Hi, we need our own isolation manifold valve for twin-cylinder divers: the crossbar that joins the two cylinder valves, with a shut-off in the middle. Normally it's open and both cylinders share their air. If one side starts losing gas, the diver reaches behind their head in thick gloves and shuts it to save what's in the other. We'd sell about 5,000 a year. It's a mid-priced product, but safety comes before cost.

The ends go into the side ports of our existing cylinder valves. These are M16 x 1, right-hand in one valve and left-hand in the other, with a smooth 13 mm H8 bore behind the thread that takes up to the last 24 mm of the bar. Our cylinder bands need 150 mm tip to tip. The fitter has to be able to set the handwheel to any angle and fix it there. Pressure is 232 bar from either side, with a proof test at 1.5 times that. It must shut against full pressure with 3 N m, within four turns, stay where it's put, and survive a panicking diver's 5 N m in both directions. Nothing in the gas path should be narrower than a 3 mm hole. Make the handwheel at least 35 mm across at its widest, and keep the whole thing under 95 mm from the underside of the bar to the top, so it clears the head. I'd like it under 500 g complete. It lives in salt water and gets knocked about, and the threads and seals have to reach the customer unharmed.

Dealers service our gear with a 19 mm socket, a 22 mm spanner and a flat screwdriver, so stick to those. We turn, mill, assemble and pressure-test in house. Our usual outside firms do castings, sheet metal, forgings, rubber and plastic mouldings, springs and plating, and we buy stock seals and fasteners.

The designer's answer:

## What 232 bar and a gloved hand ask for

232 bar is 23.2 MPa, and it sets most of the sizes:

- Each end, sealed at 13 mm: 23.2 × 133 mm² = 3.1 kN pushing the cylinders apart.
- Valve cover, sealed at 18.7 mm: 23.2 × 275 mm² = 6.4 kN.
- Stem, 7.92 mm: 23.2 × 49.3 mm² = 1.14 kN outward.
- The hand: 3 N m to shut, 5 N m as abuse.

The 3 N m is the hard one, because friction takes its share before the seat gets any.

## Two cylinders on one bar

The ports are left- and right-handed, so turning the bar draws both cylinders in together, by 2 mm a turn. Any handwheel angle lies within half a turn, or 1 mm of spacing. Two lock nuts then run outward and jam against the cylinder valves. A nut parked on its collar leaves 19 mm of thread beyond it, to share between the port and the adjustment.

Each tip carries two 10 x 2 O-rings. Groove to bore is 1.5 mm, which squeezes the 2 mm cord by 25%. The left collar has a turned groove and the left nut has notched corners, so the hands cannot be confused.

## Choosing how it shuts

| Choice | Taken | Alternative | Why the alternative loses |
|---|---|---|---|
| Valve type | screw-down soft seat | quarter-turn ball | opens to full flow at once; the rush of gas heats the plastic seat, and one knock can shut it |
| Stem | stays at one height, turns a separate carrier | one-piece rising stem | 1.14 kN on an M16 thread costs about 1.14 × 1.5 mm = 1.7 N m; on a thrust washer it is 0.7 N m at most |
| Seat | crown with a 0.5 mm land | flat face over the whole 8 mm insert | 0.7 kN on 40 mm² is 18 MPa, less than the gas |
| Body | forging | cut from a block | 150 × 26 × 47 mm is about 1.5 kg of brass, most of it swarf |
| Handwheel core | 24 mm cup | 15 mm boss | rubber shear rises (24/15)², or 2.6 times |

## From wheel to seat

The stem ends in a 3.8 mm blade that sits in a slot in the carrier, like a screwdriver. The carrier runs in an M16 x 1 thread and slides along the blade. Two and a half turns lift it 2.5 mm. The blade is 4 mm deep in the slot when shut and 6.5 mm when open, with 0.5 mm left under it. Gas creeps along the carrier's thread to both its ends, so the carrier is balanced when open.

After the thrust washer, about 2.3 N m reaches the carrier. With about 2 mm of friction arm in thread and seat, leaving out any help from the PTFE film planned for the carrier's thread, that gives roughly 1.1 kN. Gas under the 4.6 mm crown lifts with 23.2 × 16.6 = 386 N. The remaining 0.7 kN on a 6.4 mm² land is about 110 MPa, well above the gas. Friction varies, so this needs a test.

A 5 N m closing with no gas presses with about 2.5 kN on grease alone. The film may bring the arm down to some 1.5 mm, which makes it 3.3 kN, and the crown beds into the polyamide by an estimated 1.1 mm, where 38 mm² carries the load at 87 MPa. The insert stands 0.5 mm out of its brass lip and a trough surrounds the crown, so 1.6 mm can bed in before brass meets brass.

The left bore feeds the central orifice. A second drilling beside the crown leads to the right bore. Both are 3.3 mm, with 1.6 mm of brass between them.

## Keeping the gas in round a turning stem

The stem's collar bears on a PTFE washer in a closed recess: 1.14 kN on 84 mm² is 14 MPa, and the PTFE has nowhere to flow. An 8 x 1.5 O-ring seals the stem with 21% squeeze. A PTFE packing ring above it closes the running gap.

The bonnet seats metal to metal on the neck, and its own O-ring seals radially, so its squeeze does not depend on torque. At 45 N m the M18 thread pulls at least 45/(0.2 × 0.018) = 12.5 kN, above the 9.6 kN of the proof test. This also keeps a hard opening from unscrewing the bonnet.

## A wheel that gloves can drive

The wheel is rubber with twelve ribs, 42.4 mm over the ribs, moulded round a fluted brass cup. At 5 N m the shear round the cup is 5,000/(2π × 12² × 18.5) = 0.3 MPa, and the flutes drive even if the bond fails. The skirt covers the joint between bonnet and neck.

A spring under the retaining nut holds the wheel down on a PTFE washer with about 29 N (3.1 N/mm × 9.2 mm). That takes out rattle and adds a little drag. The fine thread locks itself.

## How each piece is made at 5,000 a year

| Piece | Material | Process and what it asks |
|---|---|---|
| Body | brass CW617N, satin chrome | forged, parted through both axes, then turned and drilled; the whole valve chamber is cut from the neck in one set-up |
| Lock nuts | brass C360, chrome | hexagon bar, turned; the notches are one turned groove |
| Seat carrier | brass CW617N, nickel | turned, slotted, plated; bonded PTFE film on the thread (not in the model yet); then lip rolled over the insert |
| Seat insert | PA6 | turned from rod, sealing end faced |
| Stem | brass C360, nickel | turned, then square and blade milled |
| Bonnet | brass C360, chrome | turned; thread, gland and bore in one chucking |
| Thrust washer | PTFE | parted from rod |
| Handwheel insert | brass C360, nickel | turned, fluted, square broached through |
| Handwheel | EPDM rubber | moulded over the insert |
| Spring | stainless steel 304 | coiled, closed ends |
| Retaining nut | brass C360, nickel | turned, tapped, slotted |
| Shipping caps | TPE | injection moulded, half a degree of draft |

Bought: four FKM O-rings for the spigots, EPDM O-rings for stem and bonnet, the scarf-cut packing ring, and an M8 PTFE washer under the wheel. Every fit leaves room for plating; the carrier's thread must be given room for its film as well.

## Order of assembly

1. Clean everything for breathing gas. Seals, thrust washer and threads get oxygen-compatible PFPE grease, since air at 232 bar holds 49 bar of oxygen.
2. Press the insert into the carrier, roll the lip, and screw the carrier into the neck.
3. Set the stem's blade in the slot and put the thrust washer on the collar.
4. Coil the packing ring and then the stem O-ring into the bonnet, add its outer O-ring, and screw it down over the stem. Cones on the stem lead the ring over the square.
5. Add washer, wheel, spring and retaining nut.
6. Run on the lock nuts, fit the spigot O-rings, pressure-test from each side, dry, and push on the caps.

## Check against the brief

| Target | Verdict |
|---|---|
| M16 x 1 ports, 13 H8 bore, 150 mm | met: one thread of each hand, tips 24 mm long and 12.95 mm across once plated, 150 mm overall |
| Any wheel angle, fixed | met, by the lock nuts |
| 232 bar, proof 348 bar | to be tested; hoop stress in the neck at the seal bore is 116 MPa at proof |
| Shuts with 3 N m | to be tested |
| Within four turns | met when new: 2.5; about 3.6 with a seat bedded 1.1 mm, but 4.1 at the full 1.6 mm, so bedding after repeated hard closings has to be measured, and the lift cut if it passes 1.5 mm |
| Stays where it is put | to be tested |
| Survives 5 N m | to be tested; a plain 6.4 mm round, weaker than the stem's square, would see 97 MPa |
| Gas path 3 mm | met: 3.3 mm holes; the 2.5 mm gap round the open seat has about three times the area of either |
| Wheel 35 mm across | met: 42.4 mm |
| Height under 95 mm | met: 85.5 mm |
| Under 500 g | missed: about 545 g |
| Salt water and knocks | to be tested |
| Threads and seals protected | covered by the caps; to be tested in drops |
| Dealers' tools | met, but the 19 mm socket must be a deep one, as the stem stands 23 mm above the hexagon |
| Mid-priced | not costed |

Part of the excess mass is the price of the large handwheel insert and the 4 mm bonnet flange. I keep both, because they carry the hand's torque and the gas load. Before release 55 g, the excess and 10 g for the error in the estimate, must come off the body instead, from the barrel with its 9.5 mm of brass round a 7 mm bore and from the neck round the carrier; how slim they can go has to be worked out against proof pressure and knocks.

Other weak spots:

- A seat bedded by a 5 N m closing may need more than 3 N m later if its thread has run dry. A diver's gas depends on this valve shutting, so the carrier's thread is to get a bonded, oxygen-compatible PTFE film under the grease, at the cost of one more coating step. The 3 N m test must be run with the grease washed out, on a seat first bedded at 5 N m with fresh grease, when the slippery film lets the hand press hardest.
- The rubber wheel winds up by an estimated 3 degrees at 5 N m.
- The open stop is a ring only about 0.5 mm wide. A 5 N m opening could put up to 3.3 kN on its 20 mm², or 165 MPa. If that marks the brass, the bonnet's recess, the thrust washer and the stem's collar must become smaller to widen the ring.
- Brass relies on its plating in salt water, so deep scratches need checking at service. Salt tests on scratched pieces must settle before release whether a dezincification-resistant brass is needed.

The model still has the heavier body, and a carrier's thread without the film.

design.py (build123d, millimetres) builds the pieces and their assembly, and ends with product, the parts list, where each made piece names the folder of its shop programs.

FILE: design.py
"""Isolation bar for a twin-cylinder scuba manifold, 232 bar, with the valve shut and the shipping caps on."""
import math

from build123d import *


EDGE, SEAL_EDGE = 0.4, 0.15  # broken edges; the finer one at O-ring grooves and at the orifice
VEE_ROOT = 0.4  # the flat at the bottom of the marking grooves
PITCH, THREAD_LEAD = 1, 0.7  # every fine thread, and the chamfer that starts it

# Body: the bar lies along x and the neck rises along z. Every height named _Z is above the bar's axis.
BAR_LENGTH = 150
BARREL_D, BARREL_END, BARREL_BLEND = 26, 20.5, 2.5
COLLAR_D, COLLAR_END, COLLAR_CHAMFER = 21.5, 24.5, 0.7
SHOULDER_X = BARREL_END - (BARREL_D - COLLAR_D) / 2  # the barrel ends in a 45 degree cone
MARK_X, MARK_WIDTH, MARK_DEPTH = 22.2, 1.1, 0.6  # V-groove that marks the left-hand end
NECK_D, NECK_BLEND = 25.5, 4
NECK_Z = 34
SPIGOT_THREAD, THREAD_END = 16, 51  # M16 x 1 side ports of the cylinder valves, left and right hand
RELIEF_D, RELIEF_WIDTH = 14.6, 2
TIP_D, TIP_LEAD, TIP_NOSE_D = 12.93, 1.5, 12  # 12.95 once plated, for the side port's 13 H8 sealing bore
SPIGOT_RING = (10, 2)  # bore and cord; they seal in the side port, not in the cap
GROOVE_D, GROOVE_WIDTH, GROOVE_XS = 10, 2.8, (64, 69.5)
BORE_D, BORE_POINT, BORE_MOUTH_D = 7, 118, 8
BORE_TIP_X = {-1: 1.5, 1: 4}  # the left and right bores end short of each other
SEAT_Z, ORIFICE_D = 7, 3.3  # the top of the seat's crown, and both drillings
SEAT_LAND, SEAT_SLOPE, CROWN_FOOT_R = 0.5, 30, 4  # the narrow land seals; the flanks spread the load of a hard closing
SEAT_D = ORIFICE_D + 2 * (SEAL_EDGE + SEAT_LAND)
TROUGH_R, TROUGH_DEPTH, TROUGH_ROUND = 4.9, 1.3, 2.5  # round the crown, clear of the carrier's lip
CARRIER_THREAD, CARRIER_TAP_Z = 16, 8.8  # M16 x 1
BONNET_THREAD, BONNET_TAP_Z, BONNET_HOLE_Z = 18, 20.9, 19.2  # M18 x 1
BONNET_RING = (16, 1.5)
SEAL_BORE_D, SEAL_BORE_DEPTH = 18.7, 3.6
SEAL_LEAD, SEAL_LEAD_ANGLE = 1, 30  # its mouth is wider than the fitted O-ring

# Lock nuts, for a 22 mm spanner. In use they are run outward and jam against the cylinder valves.
NUT_AF, NUT_THICK, NUT_FACE_D, NUT_CHAMFER_ANGLE = 22, 7.5, 21.6, 30
NOTCH_DEPTH, NOTCH_WIDTH = 0.9, 1.4  # V-notches in the corners of the left-hand nut
LEFT_NUT_TURN, RIGHT_NUT_TURN = 3, 38

# Shipping caps
CAP_D, CAP_LENGTH, CAP_ROUND, CAP_DRAFT = 20.8, 45.5, 2, 0.5
CAP_BORE, CAP_FLOOR = 15.7, 2.2  # stretched over the thread

# Seat carrier and its soft insert
TURNS = 2.5  # from shut to open, which lifts the seat insert 2.5 mm off the crown
CARRIER_LENGTH, CARRIER_NOSE_D, CARRIER_NOSE = 12.5, 12, 3.5
SLOT_WIDTH, SLOT_DEPTH = 4, 7
POCKET_D, POCKET_DEPTH, SEAT_INSERT_TIGHT = 9, 3, 0.1
LIP_D, LIP_HEIGHT, LIP_ROLL = 10.6, 1.2, 0.5  # rolled in over the insert, so that gas cannot pull it out
SEAT_PROUD = 0.5  # the insert stands out of the lip: it can bed in 1.6 before brass meets brass
CARRIER_Z = SEAT_Z + SEAT_PROUD

# Bonnet, for a 19 mm socket at 45 N m. The open carrier stops against its lower face.
BONNET_Z = CARRIER_Z + CARRIER_LENGTH + TURNS * PITCH
BONNET_NECK_D, FLANGE_D, FLANGE_THICK = 16.4, 25, 4
REGISTER_D, REGISTER_LENGTH = 18.6, 1.4  # under the flange; keeps the O-ring below the lead-in
BONNET_AF, BONNET_HEAD_D, BONNET_HEX = 19, 22, 5
STEM_BORE, RECESS_D, RECESS_DEPTH = 8, 13.5, 4
GLAND_D, GLAND_WIDTH, GLAND_Z = 10.3, 3.5, 34.5  # a closed groove in the bore
STEM_RING = (8, 1.5)
PACKING_THICK, SCARF_ANGLE, SCARF_GAP = 1.2, 30, 0.1  # a scarf-cut back-up ring to ISO 3601-4, which is coiled into the groove
THRUST_BORE, THRUST_D, THRUST_THICK = 8.1, 13.4, 1  # shut in on all sides, so that the PTFE cannot flow away
WASHER_BORE, WASHER_D, WASHER_THICK = 8.4, 16, 1.6  # PTFE washer M8
THRUST_Z = BONNET_Z + RECESS_DEPTH - THRUST_THICK
WASHER_Z = NECK_Z + FLANGE_THICK + BONNET_HEX

# Stem
BLADE_Z, BLADE_THICK, BLADE_LENGTH = 16, 3.8, 7
STEM_D, STEM_COLLAR_D = 7.92, 13.3  # leaves 0.05 of play once stem and bonnet are plated
SQUARE_AF, SQUARE_Z = 6.4, WASHER_Z
WAIST_D, RAMP_ANGLE = 6.8, 20  # the square ends in a waist inside the O-ring's bore; cones lead the ring on
STEM_THREAD, STEM_PITCH, STEM_TOP_Z, STEM_RELIEF_D, STEM_RELIEF = 5, 0.8, 66, 3.9, 1.6  # M5

# Handwheel, 80 Shore A
WHEEL_Z, WHEEL_SEAM_Z, WHEEL_TOP_Z, WHEEL_ROUND = 23.5, 60, 72.5, 0.8
CORE_D, CORE_SEAM_D, CORE_TOP_D, SKIRT_BORE = 33.6, 33.2, 31, 29.4
RIBS, RIB_WIDTH, RIB_ROUND, WHEEL_TURN = 12, 4.4, 1.3, 4
RIB_FOOT_R, RIB_FOOT_Z, RIB_BELLY_R, RIB_BELLY_Z, RIB_SHOULDER = 17.5, 24.5, 21.2, 53, 5
HEM_D, HEM_Z = 32.8, 25.2  # the skirt steps in between the feet of the ribs
SKIRT_TOP_D, WELL_D, WELL_TOP_D = 27, 18, 19  # the hollows over the bonnet and over the nut

# Handwheel insert: a fluted cup that stiffens the whole crown, and drives the rubber by its shape
HUB_Z = WASHER_Z + WASHER_THICK
HUB_D, HUB_HEIGHT, HUB_BOSS_D, HUB_BOSS = 24, 25, 15, 1.5
FLUTES, FLUTE_D = 8, 5  # half round, from the top down to the groove
HUB_GROOVE_D, HUB_GROOVE_WIDTH, HUB_GROOVE_AT = 18.5, 2, 4.5  # holds the rubber against a pull
HUB_SQUARE, HUB_PILOT, HUB_BORE, HUB_FLOOR = 6.5, 6.7, 16, 7.5
ROOF_Z = HUB_Z + HUB_BOSS

# Retaining nut, tight on the top of the stem's square, and the spring under its head
RETAINER_D, RETAINER_HEAD, RETAINER_SPIGOT_D, RETAINER_LENGTH = 13.5, 3, 9.5, 16
DRIVER_SLOT_WIDTH, DRIVER_SLOT_DEPTH = 2, 1.5
SPRING_D, SPRING_WIRE, SPRING_COILS, SPRING_FREE = 12.5, 1.2, 4, 23
SPRING_Z = HUB_Z + HUB_FLOOR
WHEEL_FLOAT = 0.8  # how far the handwheel can lift against the spring before it meets the nut
SQUARE_TOP_Z = SPRING_Z + WHEEL_FLOAT
SPRING_FITTED = SQUARE_TOP_Z + RETAINER_LENGTH - RETAINER_HEAD - SPRING_Z

ON_BASE = (Align.CENTER, Align.CENTER, Align.MIN)
FROM_TOP = (Align.CENTER, Align.CENTER, Align.MAX)


def tan(degrees):
    return math.tan(math.radians(degrees))


def corners(across_flats):
    return across_flats / math.cos(math.radians(30))


def rim(builder, d, z):
    """The round edges of diameter d at height z."""
    return [e for e in builder.edges().filter_by(GeomType.CIRCLE) if abs(2 * e.radius - d) < 0.001 and abs(e.arc_center.Z - z) < 0.001]


def vee(r, z, width, depth):
    """The section of a V-groove at height z in a round face of radius r."""
    return (r, z - width / 2), (r, z + width / 2), (r - depth, z + VEE_ROOT / 2), (r - depth, z - VEE_ROOT / 2)


def make_tee(neck_top, stock=0):
    """Barrel and neck with the forged blend between them; stock lengthens both ends of the barrel."""
    end, shoulder = BARREL_END + stock, SHOULDER_X + stock
    with BuildPart() as tee:
        with BuildSketch(Plane.XZ) as half:
            Polygon((end, 0), (-end, 0), (-end, -COLLAR_D / 2), (-shoulder, -BARREL_D / 2), (shoulder, -BARREL_D / 2),
                    (end, -COLLAR_D / 2), align=None)
            fillet(half.vertices().group_by(Axis.Y)[0], BARREL_BLEND)
        revolve(axis=Axis.X)
        Cylinder(NECK_D / 2, neck_top, align=ON_BASE)
        fillet(tee.edges().filter_by(GeomType.BSPLINE), NECK_BLEND)
    return tee.part


def make_spigot(side):
    """One end of the bar, along z: collar, thread, and the tip with its two seal grooves."""
    end, thread_start = BAR_LENGTH / 2, COLLAR_END + RELIEF_WIDTH
    with BuildPart() as spigot:
        with BuildSketch(Plane.XZ):
            Polygon((0, BARREL_END), (COLLAR_D / 2, BARREL_END), (COLLAR_D / 2, COLLAR_END), (RELIEF_D / 2, COLLAR_END),
                    (RELIEF_D / 2, thread_start), (SPIGOT_THREAD / 2, thread_start), (SPIGOT_THREAD / 2, THREAD_END),
                    (TIP_D / 2, THREAD_END), (TIP_D / 2, end - TIP_LEAD), (TIP_NOSE_D / 2, end), (0, end), align=None)
            with Locations([(GROOVE_D / 2, x) for x in GROOVE_XS]):
                Rectangle(TIP_D, GROOVE_WIDTH, align=(Align.MIN, Align.CENTER), mode=Mode.SUBTRACT)
            if side < 0:
                Polygon(*vee(COLLAR_D / 2, MARK_X, MARK_WIDTH, MARK_DEPTH), align=None, mode=Mode.SUBTRACT)
        revolve(axis=Axis.Z)
        chamfer(rim(spigot, COLLAR_D, COLLAR_END), COLLAR_CHAMFER)
        chamfer(rim(spigot, SPIGOT_THREAD, THREAD_END), THREAD_LEAD)
        chamfer([e for x in GROOVE_XS for way in (-1, 1) for e in rim(spigot, TIP_D, x + way * GROOVE_WIDTH / 2)], SEAL_EDGE)
    return spigot.part


def make_body():
    with BuildPart() as body:
        add(make_tee(NECK_Z))
        for side, tip in BORE_TIP_X.items():
            add(make_spigot(side), rotation=(0, 90 * side, 0))
            end, mouth = side * BAR_LENGTH / 2, (BORE_MOUTH_D - BORE_D) / 2 / tan(30)
            with BuildSketch(Plane.XY):
                Polygon((tip, 0), (end, 0), (end, BORE_MOUTH_D / 2), (end - side * mouth, BORE_D / 2),
                        (tip + side * BORE_D / 2 / tan(BORE_POINT / 2), BORE_D / 2), align=None)
            revolve(axis=Axis.X, mode=Mode.SUBTRACT)
        # Valve chamber: seal bore, bonnet thread, carrier thread
        for d, floor in ((SEAL_BORE_D, NECK_Z - SEAL_BORE_DEPTH), (BONNET_THREAD, BONNET_TAP_Z), (BONNET_THREAD - PITCH, BONNET_HOLE_Z),
                         (CARRIER_THREAD, CARRIER_TAP_Z), (CARRIER_THREAD - PITCH, SEAT_Z)):
            with Locations((0, 0, NECK_Z)):
                Hole(d / 2, NECK_Z - floor)
        with Locations((0, 0, NECK_Z)):
            CounterSinkHole(SEAL_BORE_D / 2, SEAL_BORE_D / 2 + SEAL_LEAD * tan(SEAL_LEAD_ANGLE), SEAL_BORE_DEPTH, 2 * SEAL_LEAD_ANGLE)
        # The trough and two flanks leave the seat standing as a narrow crown
        with Locations((0, 0, SEAT_Z - TROUGH_DEPTH + TROUGH_ROUND)):
            Torus(TROUGH_R, TROUGH_ROUND, mode=Mode.SUBTRACT)
        with BuildSketch(Plane.XZ.shift_origin((0, 0, SEAT_Z))):
            inner, outer = SEAT_D / 2 - SEAT_LAND, SEAT_D / 2
            Polygon((0, 0), (0, -inner * tan(SEAT_SLOPE)), (inner, 0), align=None)
            Polygon((outer, 0), (CROWN_FOOT_R, (outer - CROWN_FOOT_R) * tan(SEAT_SLOPE)), (CROWN_FOOT_R, 0), align=None)
        revolve(axis=Axis.Z, mode=Mode.SUBTRACT)
        # Orifice down to the left bore, port down to the right bore
        with Locations((0, 0, 0), (TROUGH_R, 0, 0)):
            Cylinder(ORIFICE_D / 2, SEAT_Z, align=ON_BASE, mode=Mode.SUBTRACT)
    return body.part


def make_lock_nut(notched):
    r = corners(NUT_AF) / 2
    drop = (r - NUT_FACE_D / 2) * tan(NUT_CHAMFER_ANGLE)
    with BuildPart() as nut:
        with BuildSketch(Plane.XZ):
            Polygon((SPIGOT_THREAD / 2, 0), (NUT_FACE_D / 2, 0), (r, drop), (r, NUT_THICK - drop), (NUT_FACE_D / 2, NUT_THICK),
                    (SPIGOT_THREAD / 2, NUT_THICK), align=None)
            if notched:
                Polygon(*vee(r, NUT_THICK / 2, NOTCH_WIDTH, NOTCH_DEPTH), align=None, mode=Mode.SUBTRACT)
        revolve(axis=Axis.Z)
        with BuildSketch():
            RegularPolygon(NUT_AF / 2, 6, major_radius=False)
        extrude(amount=NUT_THICK, mode=Mode.INTERSECT)
    return nut.part


def make_left_lock_nut():
    return make_lock_nut(notched=True)


def make_right_lock_nut():
    return make_lock_nut(notched=False)


def make_shipping_cap():
    depth = CAP_LENGTH - CAP_FLOOR
    with BuildPart() as cap:
        with BuildSketch(Plane.XZ) as wall:
            Polygon((CAP_BORE / 2, 0), (CAP_D / 2, 0), (CAP_D / 2 - CAP_LENGTH * tan(CAP_DRAFT), CAP_LENGTH), (0, CAP_LENGTH),
                    (0, depth), (CAP_BORE / 2 - depth * tan(CAP_DRAFT), depth), align=None)
            fillet(wall.vertices().group_by(Axis.Y)[-1].sort_by(Axis.X)[-1], CAP_ROUND)
            fillet(wall.vertices().filter_by_position(Axis.Y, depth, depth).sort_by(Axis.X)[-1], EDGE)
        revolve(axis=Axis.Z)
        chamfer(rim(cap, CAP_BORE, 0), EDGE)
    return cap.part


def make_seat_carrier(rolled=LIP_ROLL):
    """With rolled = 0 the lip stands straight, as it is turned."""
    with BuildPart() as carrier:
        with BuildSketch(Plane.XZ):
            Polygon((0, POCKET_DEPTH), (POCKET_D / 2, POCKET_DEPTH), (POCKET_D / 2, LIP_ROLL), (POCKET_D / 2 - rolled, 0),
                    (LIP_D / 2 - rolled, 0), (LIP_D / 2, LIP_ROLL), (LIP_D / 2, LIP_HEIGHT), (CARRIER_NOSE_D / 2, LIP_HEIGHT),
                    (CARRIER_NOSE_D / 2, CARRIER_NOSE), (CARRIER_THREAD / 2, CARRIER_NOSE), (CARRIER_THREAD / 2, CARRIER_LENGTH),
                    (0, CARRIER_LENGTH), align=None)
        revolve(axis=Axis.Z)
        chamfer(rim(carrier, CARRIER_THREAD, CARRIER_NOSE) + rim(carrier, CARRIER_THREAD, CARRIER_LENGTH), THREAD_LEAD)
        with Locations((0, 0, CARRIER_LENGTH)):
            Box(2 * CARRIER_THREAD, SLOT_WIDTH, SLOT_DEPTH, align=FROM_TOP, mode=Mode.SUBTRACT)
    return carrier.part


def make_seat_insert():
    """z = 0 is level with the carrier's lip."""
    d = POCKET_D + SEAT_INSERT_TIGHT
    with BuildPart() as insert:
        Cylinder(d / 2, POCKET_DEPTH, align=ON_BASE)
        chamfer(rim(insert, d, 0), LIP_ROLL + SEAT_INSERT_TIGHT / 2)
        chamfer(rim(insert, d, POCKET_DEPTH), EDGE)
        Cylinder(POCKET_D / 2 - LIP_ROLL, SEAT_PROUD, align=FROM_TOP)
    return insert.part


def make_stem():
    """Drawn at its heights above the bar's axis."""
    ramp, thread_start = (STEM_D - WAIST_D) / 2 / tan(RAMP_ANGLE), SQUARE_TOP_Z + STEM_RELIEF
    with BuildPart() as stem:
        with BuildSketch(Plane.XZ):
            Polygon((0, BLADE_Z), (STEM_COLLAR_D / 2, BLADE_Z), (STEM_COLLAR_D / 2, THRUST_Z), (STEM_D / 2, THRUST_Z),
                    (STEM_D / 2, SQUARE_Z - ramp), (WAIST_D / 2, SQUARE_Z), (STEM_D / 2, SQUARE_Z + ramp), (STEM_D / 2, SQUARE_TOP_Z - ramp),
                    (WAIST_D / 2, SQUARE_TOP_Z), (STEM_RELIEF_D / 2, SQUARE_TOP_Z), (STEM_RELIEF_D / 2, thread_start),
                    (STEM_THREAD / 2, thread_start), (STEM_THREAD / 2, STEM_TOP_Z), (0, STEM_TOP_Z), align=None)
        revolve(axis=Axis.Z)
        chamfer(rim(stem, STEM_THREAD, STEM_TOP_Z), THREAD_LEAD)
        chamfer(rim(stem, STEM_COLLAR_D, BLADE_Z), EDGE)
        # The blade drives the carrier, the square takes the handwheel
        with BuildSketch(Plane.XY.offset(BLADE_Z)):
            Circle(STEM_COLLAR_D)
            Rectangle(2 * STEM_COLLAR_D, BLADE_THICK, mode=Mode.SUBTRACT)
        extrude(amount=BLADE_LENGTH, mode=Mode.SUBTRACT)
        with BuildSketch(Plane.XY.offset(SQUARE_Z)):
            Circle(STEM_D)
            Rectangle(SQUARE_AF, SQUARE_AF, mode=Mode.SUBTRACT)
        extrude(amount=SQUARE_TOP_Z - SQUARE_Z, mode=Mode.SUBTRACT)
    return stem.part


def make_bonnet():
    """z = 0 is the face of the flange that seats on the neck."""
    bottom, gland, top = BONNET_Z - NECK_Z, GLAND_Z - NECK_Z, FLANGE_THICK + BONNET_HEX
    with BuildPart() as bonnet:
        with BuildSketch(Plane.XZ):
            Polygon((STEM_BORE / 2, bottom), (BONNET_THREAD / 2, bottom), (BONNET_THREAD / 2, -SEAL_BORE_DEPTH),
                    (BONNET_NECK_D / 2, -SEAL_BORE_DEPTH), (BONNET_NECK_D / 2, -REGISTER_LENGTH), (REGISTER_D / 2, -REGISTER_LENGTH),
                    (REGISTER_D / 2, 0), (FLANGE_D / 2, 0), (FLANGE_D / 2, FLANGE_THICK),
                    (BONNET_HEAD_D / 2, FLANGE_THICK), (BONNET_HEAD_D / 2, top), (STEM_BORE / 2, top), align=None)
        revolve(axis=Axis.Z)
        with Locations((0, 0, bottom)):
            Cylinder(RECESS_D / 2, RECESS_DEPTH, align=ON_BASE, mode=Mode.SUBTRACT)
        with Locations((0, 0, gland)):
            Cylinder(GLAND_D / 2, GLAND_WIDTH, align=ON_BASE, mode=Mode.SUBTRACT)
        chamfer(rim(bonnet, BONNET_THREAD, bottom) + rim(bonnet, BONNET_HEAD_D, top), THREAD_LEAD)
        chamfer(rim(bonnet, STEM_BORE, bottom + RECESS_DEPTH), EDGE / 2)
        chamfer(rim(bonnet, STEM_BORE, gland) + rim(bonnet, STEM_BORE, gland + GLAND_WIDTH) + rim(bonnet, REGISTER_D, -REGISTER_LENGTH), SEAL_EDGE)
        with BuildSketch(Plane.XY.offset(FLANGE_THICK)):
            Circle(FLANGE_D)
            RegularPolygon(BONNET_AF / 2, 6, major_radius=False, mode=Mode.SUBTRACT)
        extrude(amount=BONNET_HEX, mode=Mode.SUBTRACT)
    return bonnet.part


def make_ring(bore, d, height):
    with BuildPart() as ring:
        with BuildSketch():
            Circle(d / 2)
            Circle(bore / 2, mode=Mode.SUBTRACT)
        extrude(amount=height)
    return ring.part


def make_thrust_washer():
    return make_ring(THRUST_BORE, THRUST_D, THRUST_THICK)


def make_packing_ring():
    with BuildPart() as ring:
        add(make_ring(STEM_BORE, GLAND_D, PACKING_THICK))
        with Locations(Location((0, GLAND_D / 2, PACKING_THICK / 2), (0, SCARF_ANGLE, 0))):
            Box(GLAND_D, GLAND_D, SCARF_GAP, mode=Mode.SUBTRACT)
    return ring.part


def make_handwheel_washer():
    return make_ring(WASHER_BORE, WASHER_D, WASHER_THICK)


def make_spring():
    return make_ring(SPRING_D - 2 * SPRING_WIRE, SPRING_D, SPRING_FITTED)


def make_o_ring(bore, cord):
    with BuildPart() as ring:
        Torus((bore + cord) / 2, cord / 2)
    return ring.part


def make_hub_blank():
    """The outside of the handwheel insert, on which the rubber is moulded."""
    with BuildPart() as hub:
        Cylinder(HUB_BOSS_D / 2, HUB_BOSS, align=ON_BASE)
        with Locations((0, 0, HUB_BOSS)):
            Cylinder(HUB_D / 2, HUB_HEIGHT - HUB_BOSS, align=ON_BASE)
        with BuildSketch(Plane.XZ):
            with Locations((HUB_GROOVE_D / 2, HUB_GROOVE_AT)):
                Rectangle(HUB_D, HUB_GROOVE_WIDTH, align=Align.MIN)
        revolve(axis=Axis.Z, mode=Mode.SUBTRACT)
        with Locations((0, 0, HUB_GROOVE_AT)), PolarLocations(HUB_D / 2, FLUTES, 180 / FLUTES):
            Cylinder(FLUTE_D / 2, HUB_HEIGHT, align=ON_BASE, mode=Mode.SUBTRACT)
    return hub.part

def make_handwheel_insert():
    with BuildPart() as insert:
        add(make_hub_blank())
        with Locations((0, 0, HUB_HEIGHT)):
            CounterBoreHole(HUB_PILOT / 2, HUB_BORE / 2, HUB_HEIGHT - HUB_FLOOR)
        with BuildSketch():
            Rectangle(HUB_SQUARE, HUB_SQUARE)
        extrude(amount=HUB_HEIGHT, mode=Mode.SUBTRACT)
    return insert.part

def make_rib():
    """One grip rib: a long arc from the skirt over the belly, rounded into the top."""
    root = SKIRT_BORE / 2 + EDGE / 2
    with BuildPart() as rib:
        with BuildSketch(Plane.XZ) as side:
            with BuildLine():
                arc = ThreePointArc((RIB_FOOT_R, RIB_FOOT_Z), (RIB_BELLY_R, RIB_BELLY_Z), (RIB_FOOT_R, 2 * RIB_BELLY_Z - RIB_FOOT_Z))
                Polyline(arc @ 1, (root, (arc @ 1).Y), (root, RIB_FOOT_Z), arc @ 0)
            make_face()
            Rectangle(2 * RIB_BELLY_R, WHEEL_TOP_Z, align=Align.MIN, mode=Mode.INTERSECT)
            fillet(side.vertices().group_by(Axis.Y)[-1].sort_by(Axis.X)[-1], RIB_SHOULDER)
        extrude(amount=RIB_WIDTH / 2, both=True)
        fillet(rib.edges().filter_by(GeomType.CIRCLE), RIB_ROUND)
    return rib.part


def make_handwheel():
    """z = 0 is the roof of the skirt, level with the underside of the insert's cup."""
    hub_top = HUB_Z + HUB_HEIGHT
    with BuildPart() as wheel:
        with BuildSketch(Plane.XZ.shift_origin((0, 0, -ROOF_Z))):
            Polygon((SKIRT_BORE / 2, WHEEL_Z), (HEM_D / 2, WHEEL_Z), (HEM_D / 2, HEM_Z), (CORE_D / 2, HEM_Z), (CORE_D / 2, WHEEL_SEAM_Z),
                    (CORE_SEAM_D / 2, WHEEL_SEAM_Z), (CORE_TOP_D / 2, WHEEL_TOP_Z), (WELL_TOP_D / 2, WHEEL_TOP_Z), (WELL_D / 2, hub_top),
                    (0, hub_top), (0, ROOF_Z), (SKIRT_TOP_D / 2, ROOF_Z), (SKIRT_BORE / 2, NECK_Z), align=None)
        revolve(axis=Axis.Z)
        fillet(rim(wheel, HEM_D, WHEEL_Z - ROOF_Z) + rim(wheel, WELL_TOP_D, WHEEL_TOP_Z - ROOF_Z) + rim(wheel, SKIRT_TOP_D, 0), WHEEL_ROUND)
        with Locations((0, 0, -ROOF_Z)), PolarLocations(0, RIBS):
            add(make_rib())
        with Locations((0, 0, -HUB_BOSS)):
            add(make_hub_blank(), mode=Mode.SUBTRACT)
    return wheel.part


def make_retaining_nut():
    with BuildPart() as nut:
        Cylinder(RETAINER_SPIGOT_D / 2, RETAINER_LENGTH, align=ON_BASE)
        with Locations((0, 0, RETAINER_LENGTH)):
            Cylinder(RETAINER_D / 2, RETAINER_HEAD, align=FROM_TOP)
        chamfer(rim(nut, RETAINER_SPIGOT_D, 0) + rim(nut, RETAINER_D, RETAINER_LENGTH), EDGE)
        with Locations((0, 0, RETAINER_LENGTH)):
            Hole(STEM_THREAD / 2)
            Box(2 * RETAINER_D, DRIVER_SLOT_WIDTH, DRIVER_SLOT_DEPTH, align=FROM_TOP, mode=Mode.SUBTRACT)
    return nut.part


if __name__ == "__main__":
    AXIS_Z = BARREL_D / 2  # the bar's axis above the floor
    bar = Location((0, 0, AXIS_Z))
    left, right = bar * Rot(0, -90, 0), bar * Rot(0, 90, 0)  # z runs out along each spigot
    spindle = bar * Rot(0, 0, WHEEL_TURN)
    BONNET_SEAL = -(REGISTER_LENGTH + SEAL_BORE_DEPTH) / 2  # the middle of the bonnet's groove, from the flange
    cap, spigot_ring = make_shipping_cap(), make_o_ring(*SPIGOT_RING)
    assembly = Compound(children=[
        bar * make_body(),  # Body-1
        left * Location((0, 0, COLLAR_END), (0, 0, 30 - LEFT_NUT_TURN)) * make_left_lock_nut(),  # Left lock nut-1
        right * Location((0, 0, COLLAR_END), (0, 0, 30 + RIGHT_NUT_TURN)) * make_right_lock_nut(),  # Right lock nut-1
        *[end * Pos(0, 0, x) * spigot_ring for end in (left, right) for x in GROOVE_XS],  # Spigot O-ring
        *[end * Pos(0, 0, COLLAR_END + NUT_THICK) * cap for end in (left, right)],  # Shipping cap
        spindle * Pos(0, 0, CARRIER_Z) * make_seat_carrier(),  # Seat carrier-1
        spindle * Pos(0, 0, CARRIER_Z) * make_seat_insert(),  # Seat insert-1
        spindle * make_stem(),  # Stem-1
        bar * Pos(0, 0, THRUST_Z) * make_thrust_washer(),  # Thrust washer-1
        bar * Pos(0, 0, GLAND_Z + GLAND_WIDTH - PACKING_THICK - STEM_RING[1] / 2) * make_o_ring(*STEM_RING),  # Stem O-ring-1
        bar * Pos(0, 0, GLAND_Z + GLAND_WIDTH - PACKING_THICK) * make_packing_ring(),  # Packing ring-1
        bar * Pos(0, 0, NECK_Z) * make_bonnet(),  # Bonnet-1
        bar * Pos(0, 0, NECK_Z + BONNET_SEAL) * make_o_ring(*BONNET_RING),  # Bonnet O-ring-1
        bar * Pos(0, 0, WASHER_Z) * make_handwheel_washer(),  # Handwheel washer-1
        spindle * Pos(0, 0, HUB_Z) * make_handwheel_insert(),  # Handwheel insert-1
        spindle * Pos(0, 0, ROOF_Z) * make_handwheel(),  # Handwheel-1
        spindle * Pos(0, 0, SPRING_Z) * make_spring(),  # Spring-1
        spindle * Pos(0, 0, SQUARE_TOP_Z) * make_retaining_nut(),  # Retaining nut-1
    ])

    def made(folder, material, finish, *threads):
        return {"folder": folder, "material": material, "finish": finish, "threads": list(threads)}

    def thread(male, d, start, end, pitch=PITCH, way=(0, 0, 1), left=False):
        return {"male": male, "d": d, "pitch": pitch, "left": left, "from": [start * v for v in way], "to": [end * v for v in way]}

    def o_ring(size, rubber):
        return {"bought": "ORING {}x{}".format(*size), "material": f"{rubber}, 90 Shore A", "finish": "black rubber"}

    UP, DOWN, LEFT, RIGHT = [0, 0, 1], [0, 0, -1], [-1, 0, 0], [1, 0, 0]
    CENTRE, OPEN = [0, 0, AXIS_Z], 360 * TURNS
    NUT_OFF, CAP_OFF = 360 * (THREAD_END - COLLAR_END) / PITCH, CAP_LENGTH + 5
    TIP_X = (THREAD_END + GROOVE_XS[0]) / 2  # on the plain length of a tip
    product = {
        "name": "Scuba manifold isolation valve bar",
        "yearly": 5000,
        "part_of": "twin-cylinder scuba set",
        "stands": False,
        "mounted": ["Body-1"],  # by its two spigots, in the cylinder valves
        "pieces": {
            "Body": made("body", "brass CW617N", "satin chrome",
                         *[thread(True, SPIGOT_THREAD, COLLAR_END + RELIEF_WIDTH, THREAD_END, way=way, left=way == LEFT) for way in (LEFT, RIGHT)],
                         thread(False, CARRIER_THREAD, CARRIER_TAP_Z, BONNET_HOLE_Z),
                         thread(False, BONNET_THREAD, BONNET_TAP_Z, NECK_Z - SEAL_BORE_DEPTH)),
            "Left lock nut": made("left_lock_nut", "brass C360", "chrome", thread(False, SPIGOT_THREAD, 0, NUT_THICK, left=True)),
            "Right lock nut": made("right_lock_nut", "brass C360", "chrome", thread(False, SPIGOT_THREAD, 0, NUT_THICK)),
            "Spigot O-ring": o_ring(SPIGOT_RING, "rubber FKM"),
            "Shipping cap": made("shipping_cap", "TPE", "black rubber"),
            "Seat carrier": {**made("seat_carrier", "brass CW617N", "nickel", thread(True, CARRIER_THREAD, CARRIER_NOSE, CARRIER_LENGTH)),
                             "set": True},
            "Seat insert": made("seat_insert", "PA6", "white plastic"),
            "Stem": made("stem", "brass C360", "nickel",
                         thread(True, STEM_THREAD, SQUARE_TOP_Z + STEM_RELIEF, STEM_TOP_Z, STEM_PITCH)),
            "Thrust washer": made("thrust_washer", "PTFE", "white plastic"),
            "Stem O-ring": o_ring(STEM_RING, "rubber EPDM"),
            "Packing ring": {"bought": f"PTFE back-up ring {STEM_BORE} x {GLAND_D} x {PACKING_THICK}, scarf cut", "material": "PTFE",
                             "finish": "white plastic", "grams": 0.1, "flexible": True},
            "Bonnet": made("bonnet", "brass C360", "chrome", thread(True, BONNET_THREAD, BONNET_Z - NECK_Z, -SEAL_BORE_DEPTH)),
            "Bonnet O-ring": o_ring(BONNET_RING, "rubber EPDM"),
            "Handwheel washer": {"bought": "ptfe washer M8, 8.4 x 16 x 1.6", "material": "ptfe", "finish": "white plastic", "grams": 0.5},
            "Handwheel insert": made("handwheel_insert", "brass C360", "nickel"),
            "Handwheel": made("handwheel", "rubber EPDM", "black rubber"),
            "Spring": made("spring", "stainless steel 304", "stainless steel"),
            "Retaining nut": made("retaining_nut", "brass C360", "nickel", thread(False, STEM_THREAD, 0, RETAINER_LENGTH, STEM_PITCH)),
        },
        "bodies": {
            "body": ["Body-1"],
            "spindle": ["Stem-1", "Handwheel insert-1", "Handwheel-1", "Spring-1", "Retaining nut-1"],
            "carrier": ["Seat carrier-1", "Seat insert-1"],
            "left nut": ["Left lock nut-1"],
            "right nut": ["Right lock nut-1"],
            "left cap": ["Shipping cap-1"],
            "right cap": ["Shipping cap-2"],
        },
        "joins": [["Seat insert-1", "Seat carrier-1", "press"], ["Seat carrier-1", "Seat insert-1", "stake"],
                  ["Handwheel-1", "Handwheel insert-1", "overmould"]],
        "joints": [
            {"name": "handwheel", "type": "hinge", "on": "body", "moves": "spindle", "at": CENTRE, "axis": UP, "range": [0, OPEN],
             "holds_by": ["Handwheel washer-1", "Handwheel insert-1"]},
            {"name": "seat", "type": "screw", "on": "body", "moves": "carrier", "at": CENTRE, "axis": UP, "pitch": PITCH, "range": [0, OPEN]},
            {"name": "left cap", "type": "slide", "on": "body", "moves": "left cap", "at": CENTRE, "axis": LEFT, "range": [0, CAP_OFF], "loose": True},
            {"name": "right cap", "type": "slide", "on": "body", "moves": "right cap", "at": CENTRE, "axis": RIGHT, "range": [0, CAP_OFF], "loose": True},
            {"name": "left nut", "type": "screw", "on": "body", "moves": "left nut", "at": CENTRE, "axis": RIGHT, "pitch": -PITCH,
             "range": [0, NUT_OFF], "comes_out": True, "after": {"left cap": CAP_OFF}},
            {"name": "right nut", "type": "screw", "on": "body", "moves": "right nut", "at": CENTRE, "axis": RIGHT, "pitch": PITCH,
             "range": [0, NUT_OFF], "comes_out": True, "after": {"right cap": CAP_OFF}},
        ],
        # The blade turns the carrier and slides in its slot; the carrier's thread locks itself
        "couples": [{"follows": "seat", "drive": "handwheel", "ratio": 1, "between": ["Seat carrier-1", "Stem-1"]}],
        "stops": [
            {"joint": "seat", "at": 0, "between": ["Seat insert-1", "Body-1"]},
            {"joint": "seat", "at": OPEN, "between": ["Seat carrier-1", "Bonnet-1"]},
            {"joint": "left nut", "at": 0, "between": ["Left lock nut-1", "Body-1"]},
            {"joint": "right nut", "at": 0, "between": ["Right lock nut-1", "Body-1"]},
        ],
        "springs": [{"copy": "Spring-1", "from": ["spindle", [0, 0, AXIS_Z + SPRING_Z]],
                     "to": ["spindle", [0, 0, AXIS_Z + SPRING_Z + SPRING_FITTED]]}],
        # All pieces are cleaned for breathing gas; O-rings, thrust washer and threads get oxygen-compatible PFPE grease.
        "order": [
            {"put": ["Body-1"]},
            {"group": "carrier", "steps": [{"put": ["Seat insert-1"]}, {"put": ["Seat carrier-1"], "from": UP, "travel": 10}]},
            {"put": ["@carrier"], "from": UP, "travel": 35},
            {"put": ["Stem-1"], "from": UP, "travel": 25},
            {"put": ["Thrust washer-1"], "from": UP, "travel": 45},
            {"group": "bonnet", "steps": [{"put": ["Bonnet-1"]}, {"put": ["Packing ring-1"], "from": DOWN, "travel": 18},
                                          {"put": ["Stem O-ring-1"], "from": DOWN, "travel": 18},
                                          {"put": ["Bonnet O-ring-1"], "from": DOWN, "travel": 16}]},
            {"put": ["@bonnet"], "from": UP, "travel": 50},
            {"put": ["Handwheel washer-1"], "from": UP, "travel": 30},
            # The rubber is moulded round the insert, not pushed on
            {"group": "handwheel", "steps": [{"put": ["Handwheel insert-1"]}, {"put": ["Handwheel-1"], "from": UP, "travel": 50}]},
            {"put": ["@handwheel"], "from": UP, "travel": 50},
            {"put": ["Spring-1"], "from": UP, "travel": 25},
            {"put": ["Retaining nut-1"], "from": UP, "travel": 20},
            {"put": ["Left lock nut-1"], "from": LEFT, "travel": 55},
            {"put": ["Right lock nut-1"], "from": RIGHT, "travel": 55},
            *[{"put": [f"Spigot O-ring-{n}"], "from": way, "travel": 15} for n, way in enumerate((LEFT, LEFT, RIGHT, RIGHT), 1)],
            {"put": ["Shipping cap-1"], "from": LEFT, "travel": CAP_OFF},
            {"put": ["Shipping cap-2"], "from": RIGHT, "travel": CAP_OFF},
        ],
        "show": [
            {"move": {"left cap": CAP_OFF, "right cap": CAP_OFF}, "seconds": 1},
            {"move": {"left nut": 1080, "right nut": 1080}, "seconds": 1},
            {"move": {"handwheel": OPEN}, "seconds": 2},
            {"move": {"handwheel": 0}, "seconds": 2},
        ],
        # Every fit leaves room for the plating
        "tolerances": {
            "Body": {"general": "ISO 2768-fH", "datums": [[FLANGE_D / 2 - 1, 0, NECK_Z], [SEAL_BORE_D / 2, 0, NECK_Z + BONNET_SEAL], [-TIP_X, 0, TIP_D / 2]],
                     "features": [*[{"at": [side * TIP_X, 0, TIP_D / 2], "size": [-0.02, 0.02], "position": 0.2, "ra": 0.8} for side in (-1, 1)],
                                  *[{"at": [side * x, 0, GROOVE_D / 2], "size": "h9", "ra": 0.8} for side in (-1, 1) for x in GROOVE_XS],
                                  {"at": [SEAL_BORE_D / 2, 0, NECK_Z + BONNET_SEAL], "size": "H8", "ra": 0.8},
                                  {"at": [0, (SEAT_D - SEAT_LAND) / 2, SEAT_Z], "place": 0.05, "ra": 0.4}]},
            "Seat insert": {"features": [{"at": [0, 0, -SEAT_PROUD], "place": 0.1, "ra": 0.8}]},
            "Stem": {"general": "ISO 2768-fH", "datums": [[SQUARE_AF / 2 - EDGE, 0, SQUARE_TOP_Z], [STEM_D / 2, 0, NECK_Z]],
                     "features": [{"at": [STEM_D / 2, 0, NECK_Z], "size": [-0.02, 0.02], "ra": 0.4},
                                  {"at": [STEM_COLLAR_D / 2 - 1, 0, THRUST_Z], "place": 0.1, "ra": 0.4},
                                  *[{"at": [x, y, SPRING_Z - HUB_FLOOR / 2], "place": 0.02}
                                    for r in (-SQUARE_AF / 2, SQUARE_AF / 2) for x, y in ((r, 0), (0, r))]]},
            "Bonnet": {"general": "ISO 2768-fH", "datums": [[FLANGE_D / 2 - 0.5, 0, 0], [STEM_BORE / 2, 0, BONNET_SEAL]],
                       "features": [{"at": [STEM_BORE / 2, 0, BONNET_SEAL], "size": "H7"},
                                    {"at": [GLAND_D / 2, 0, GLAND_Z + GLAND_WIDTH / 2 - NECK_Z], "size": "H9", "ra": 0.8},
                                    {"at": [BONNET_NECK_D / 2, 0, BONNET_SEAL], "size": "h9", "ra": 0.8},
                                    {"at": [REGISTER_D / 2, 0, -REGISTER_LENGTH / 2], "size": "js8"},
                                    {"at": [RECESS_D / 2, 0, THRUST_Z - NECK_Z], "size": "H9"}]},
            "Thrust washer": {"features": [{"at": [THRUST_D / 2, 0, THRUST_THICK / 2], "size": "js11"},
                                           {"at": [THRUST_BORE / 2, 0, THRUST_THICK / 2], "size": "JS11"}]},
        },
        "spec": {
            "size": [155, 42.4, 85.5],
            "use": "outdoor, wet, salt water",
            "mates": [["Body-1", "M16x1"]],  # the end toward -x is left-handed
            "work": [{"drive": "handwheel", "by": "hand", "out": "seat", "travel": OPEN}],
            "loads": [{"in": "Body-1", "bar": 232}, {"joint": "handwheel", "newton_metres": 5}],  # a hand's full force; it shuts with 3 N m
            "flows": [{"of": "air", "bar": 232, "in": [-BAR_LENGTH / 2 + 2, 0, AXIS_Z], "out": [BAR_LENGTH / 2 - 2, 0, AXIS_Z],
                       "open": {"handwheel": OPEN}, "shut": {"handwheel": 0}, "bore": 3}],
        },
    }
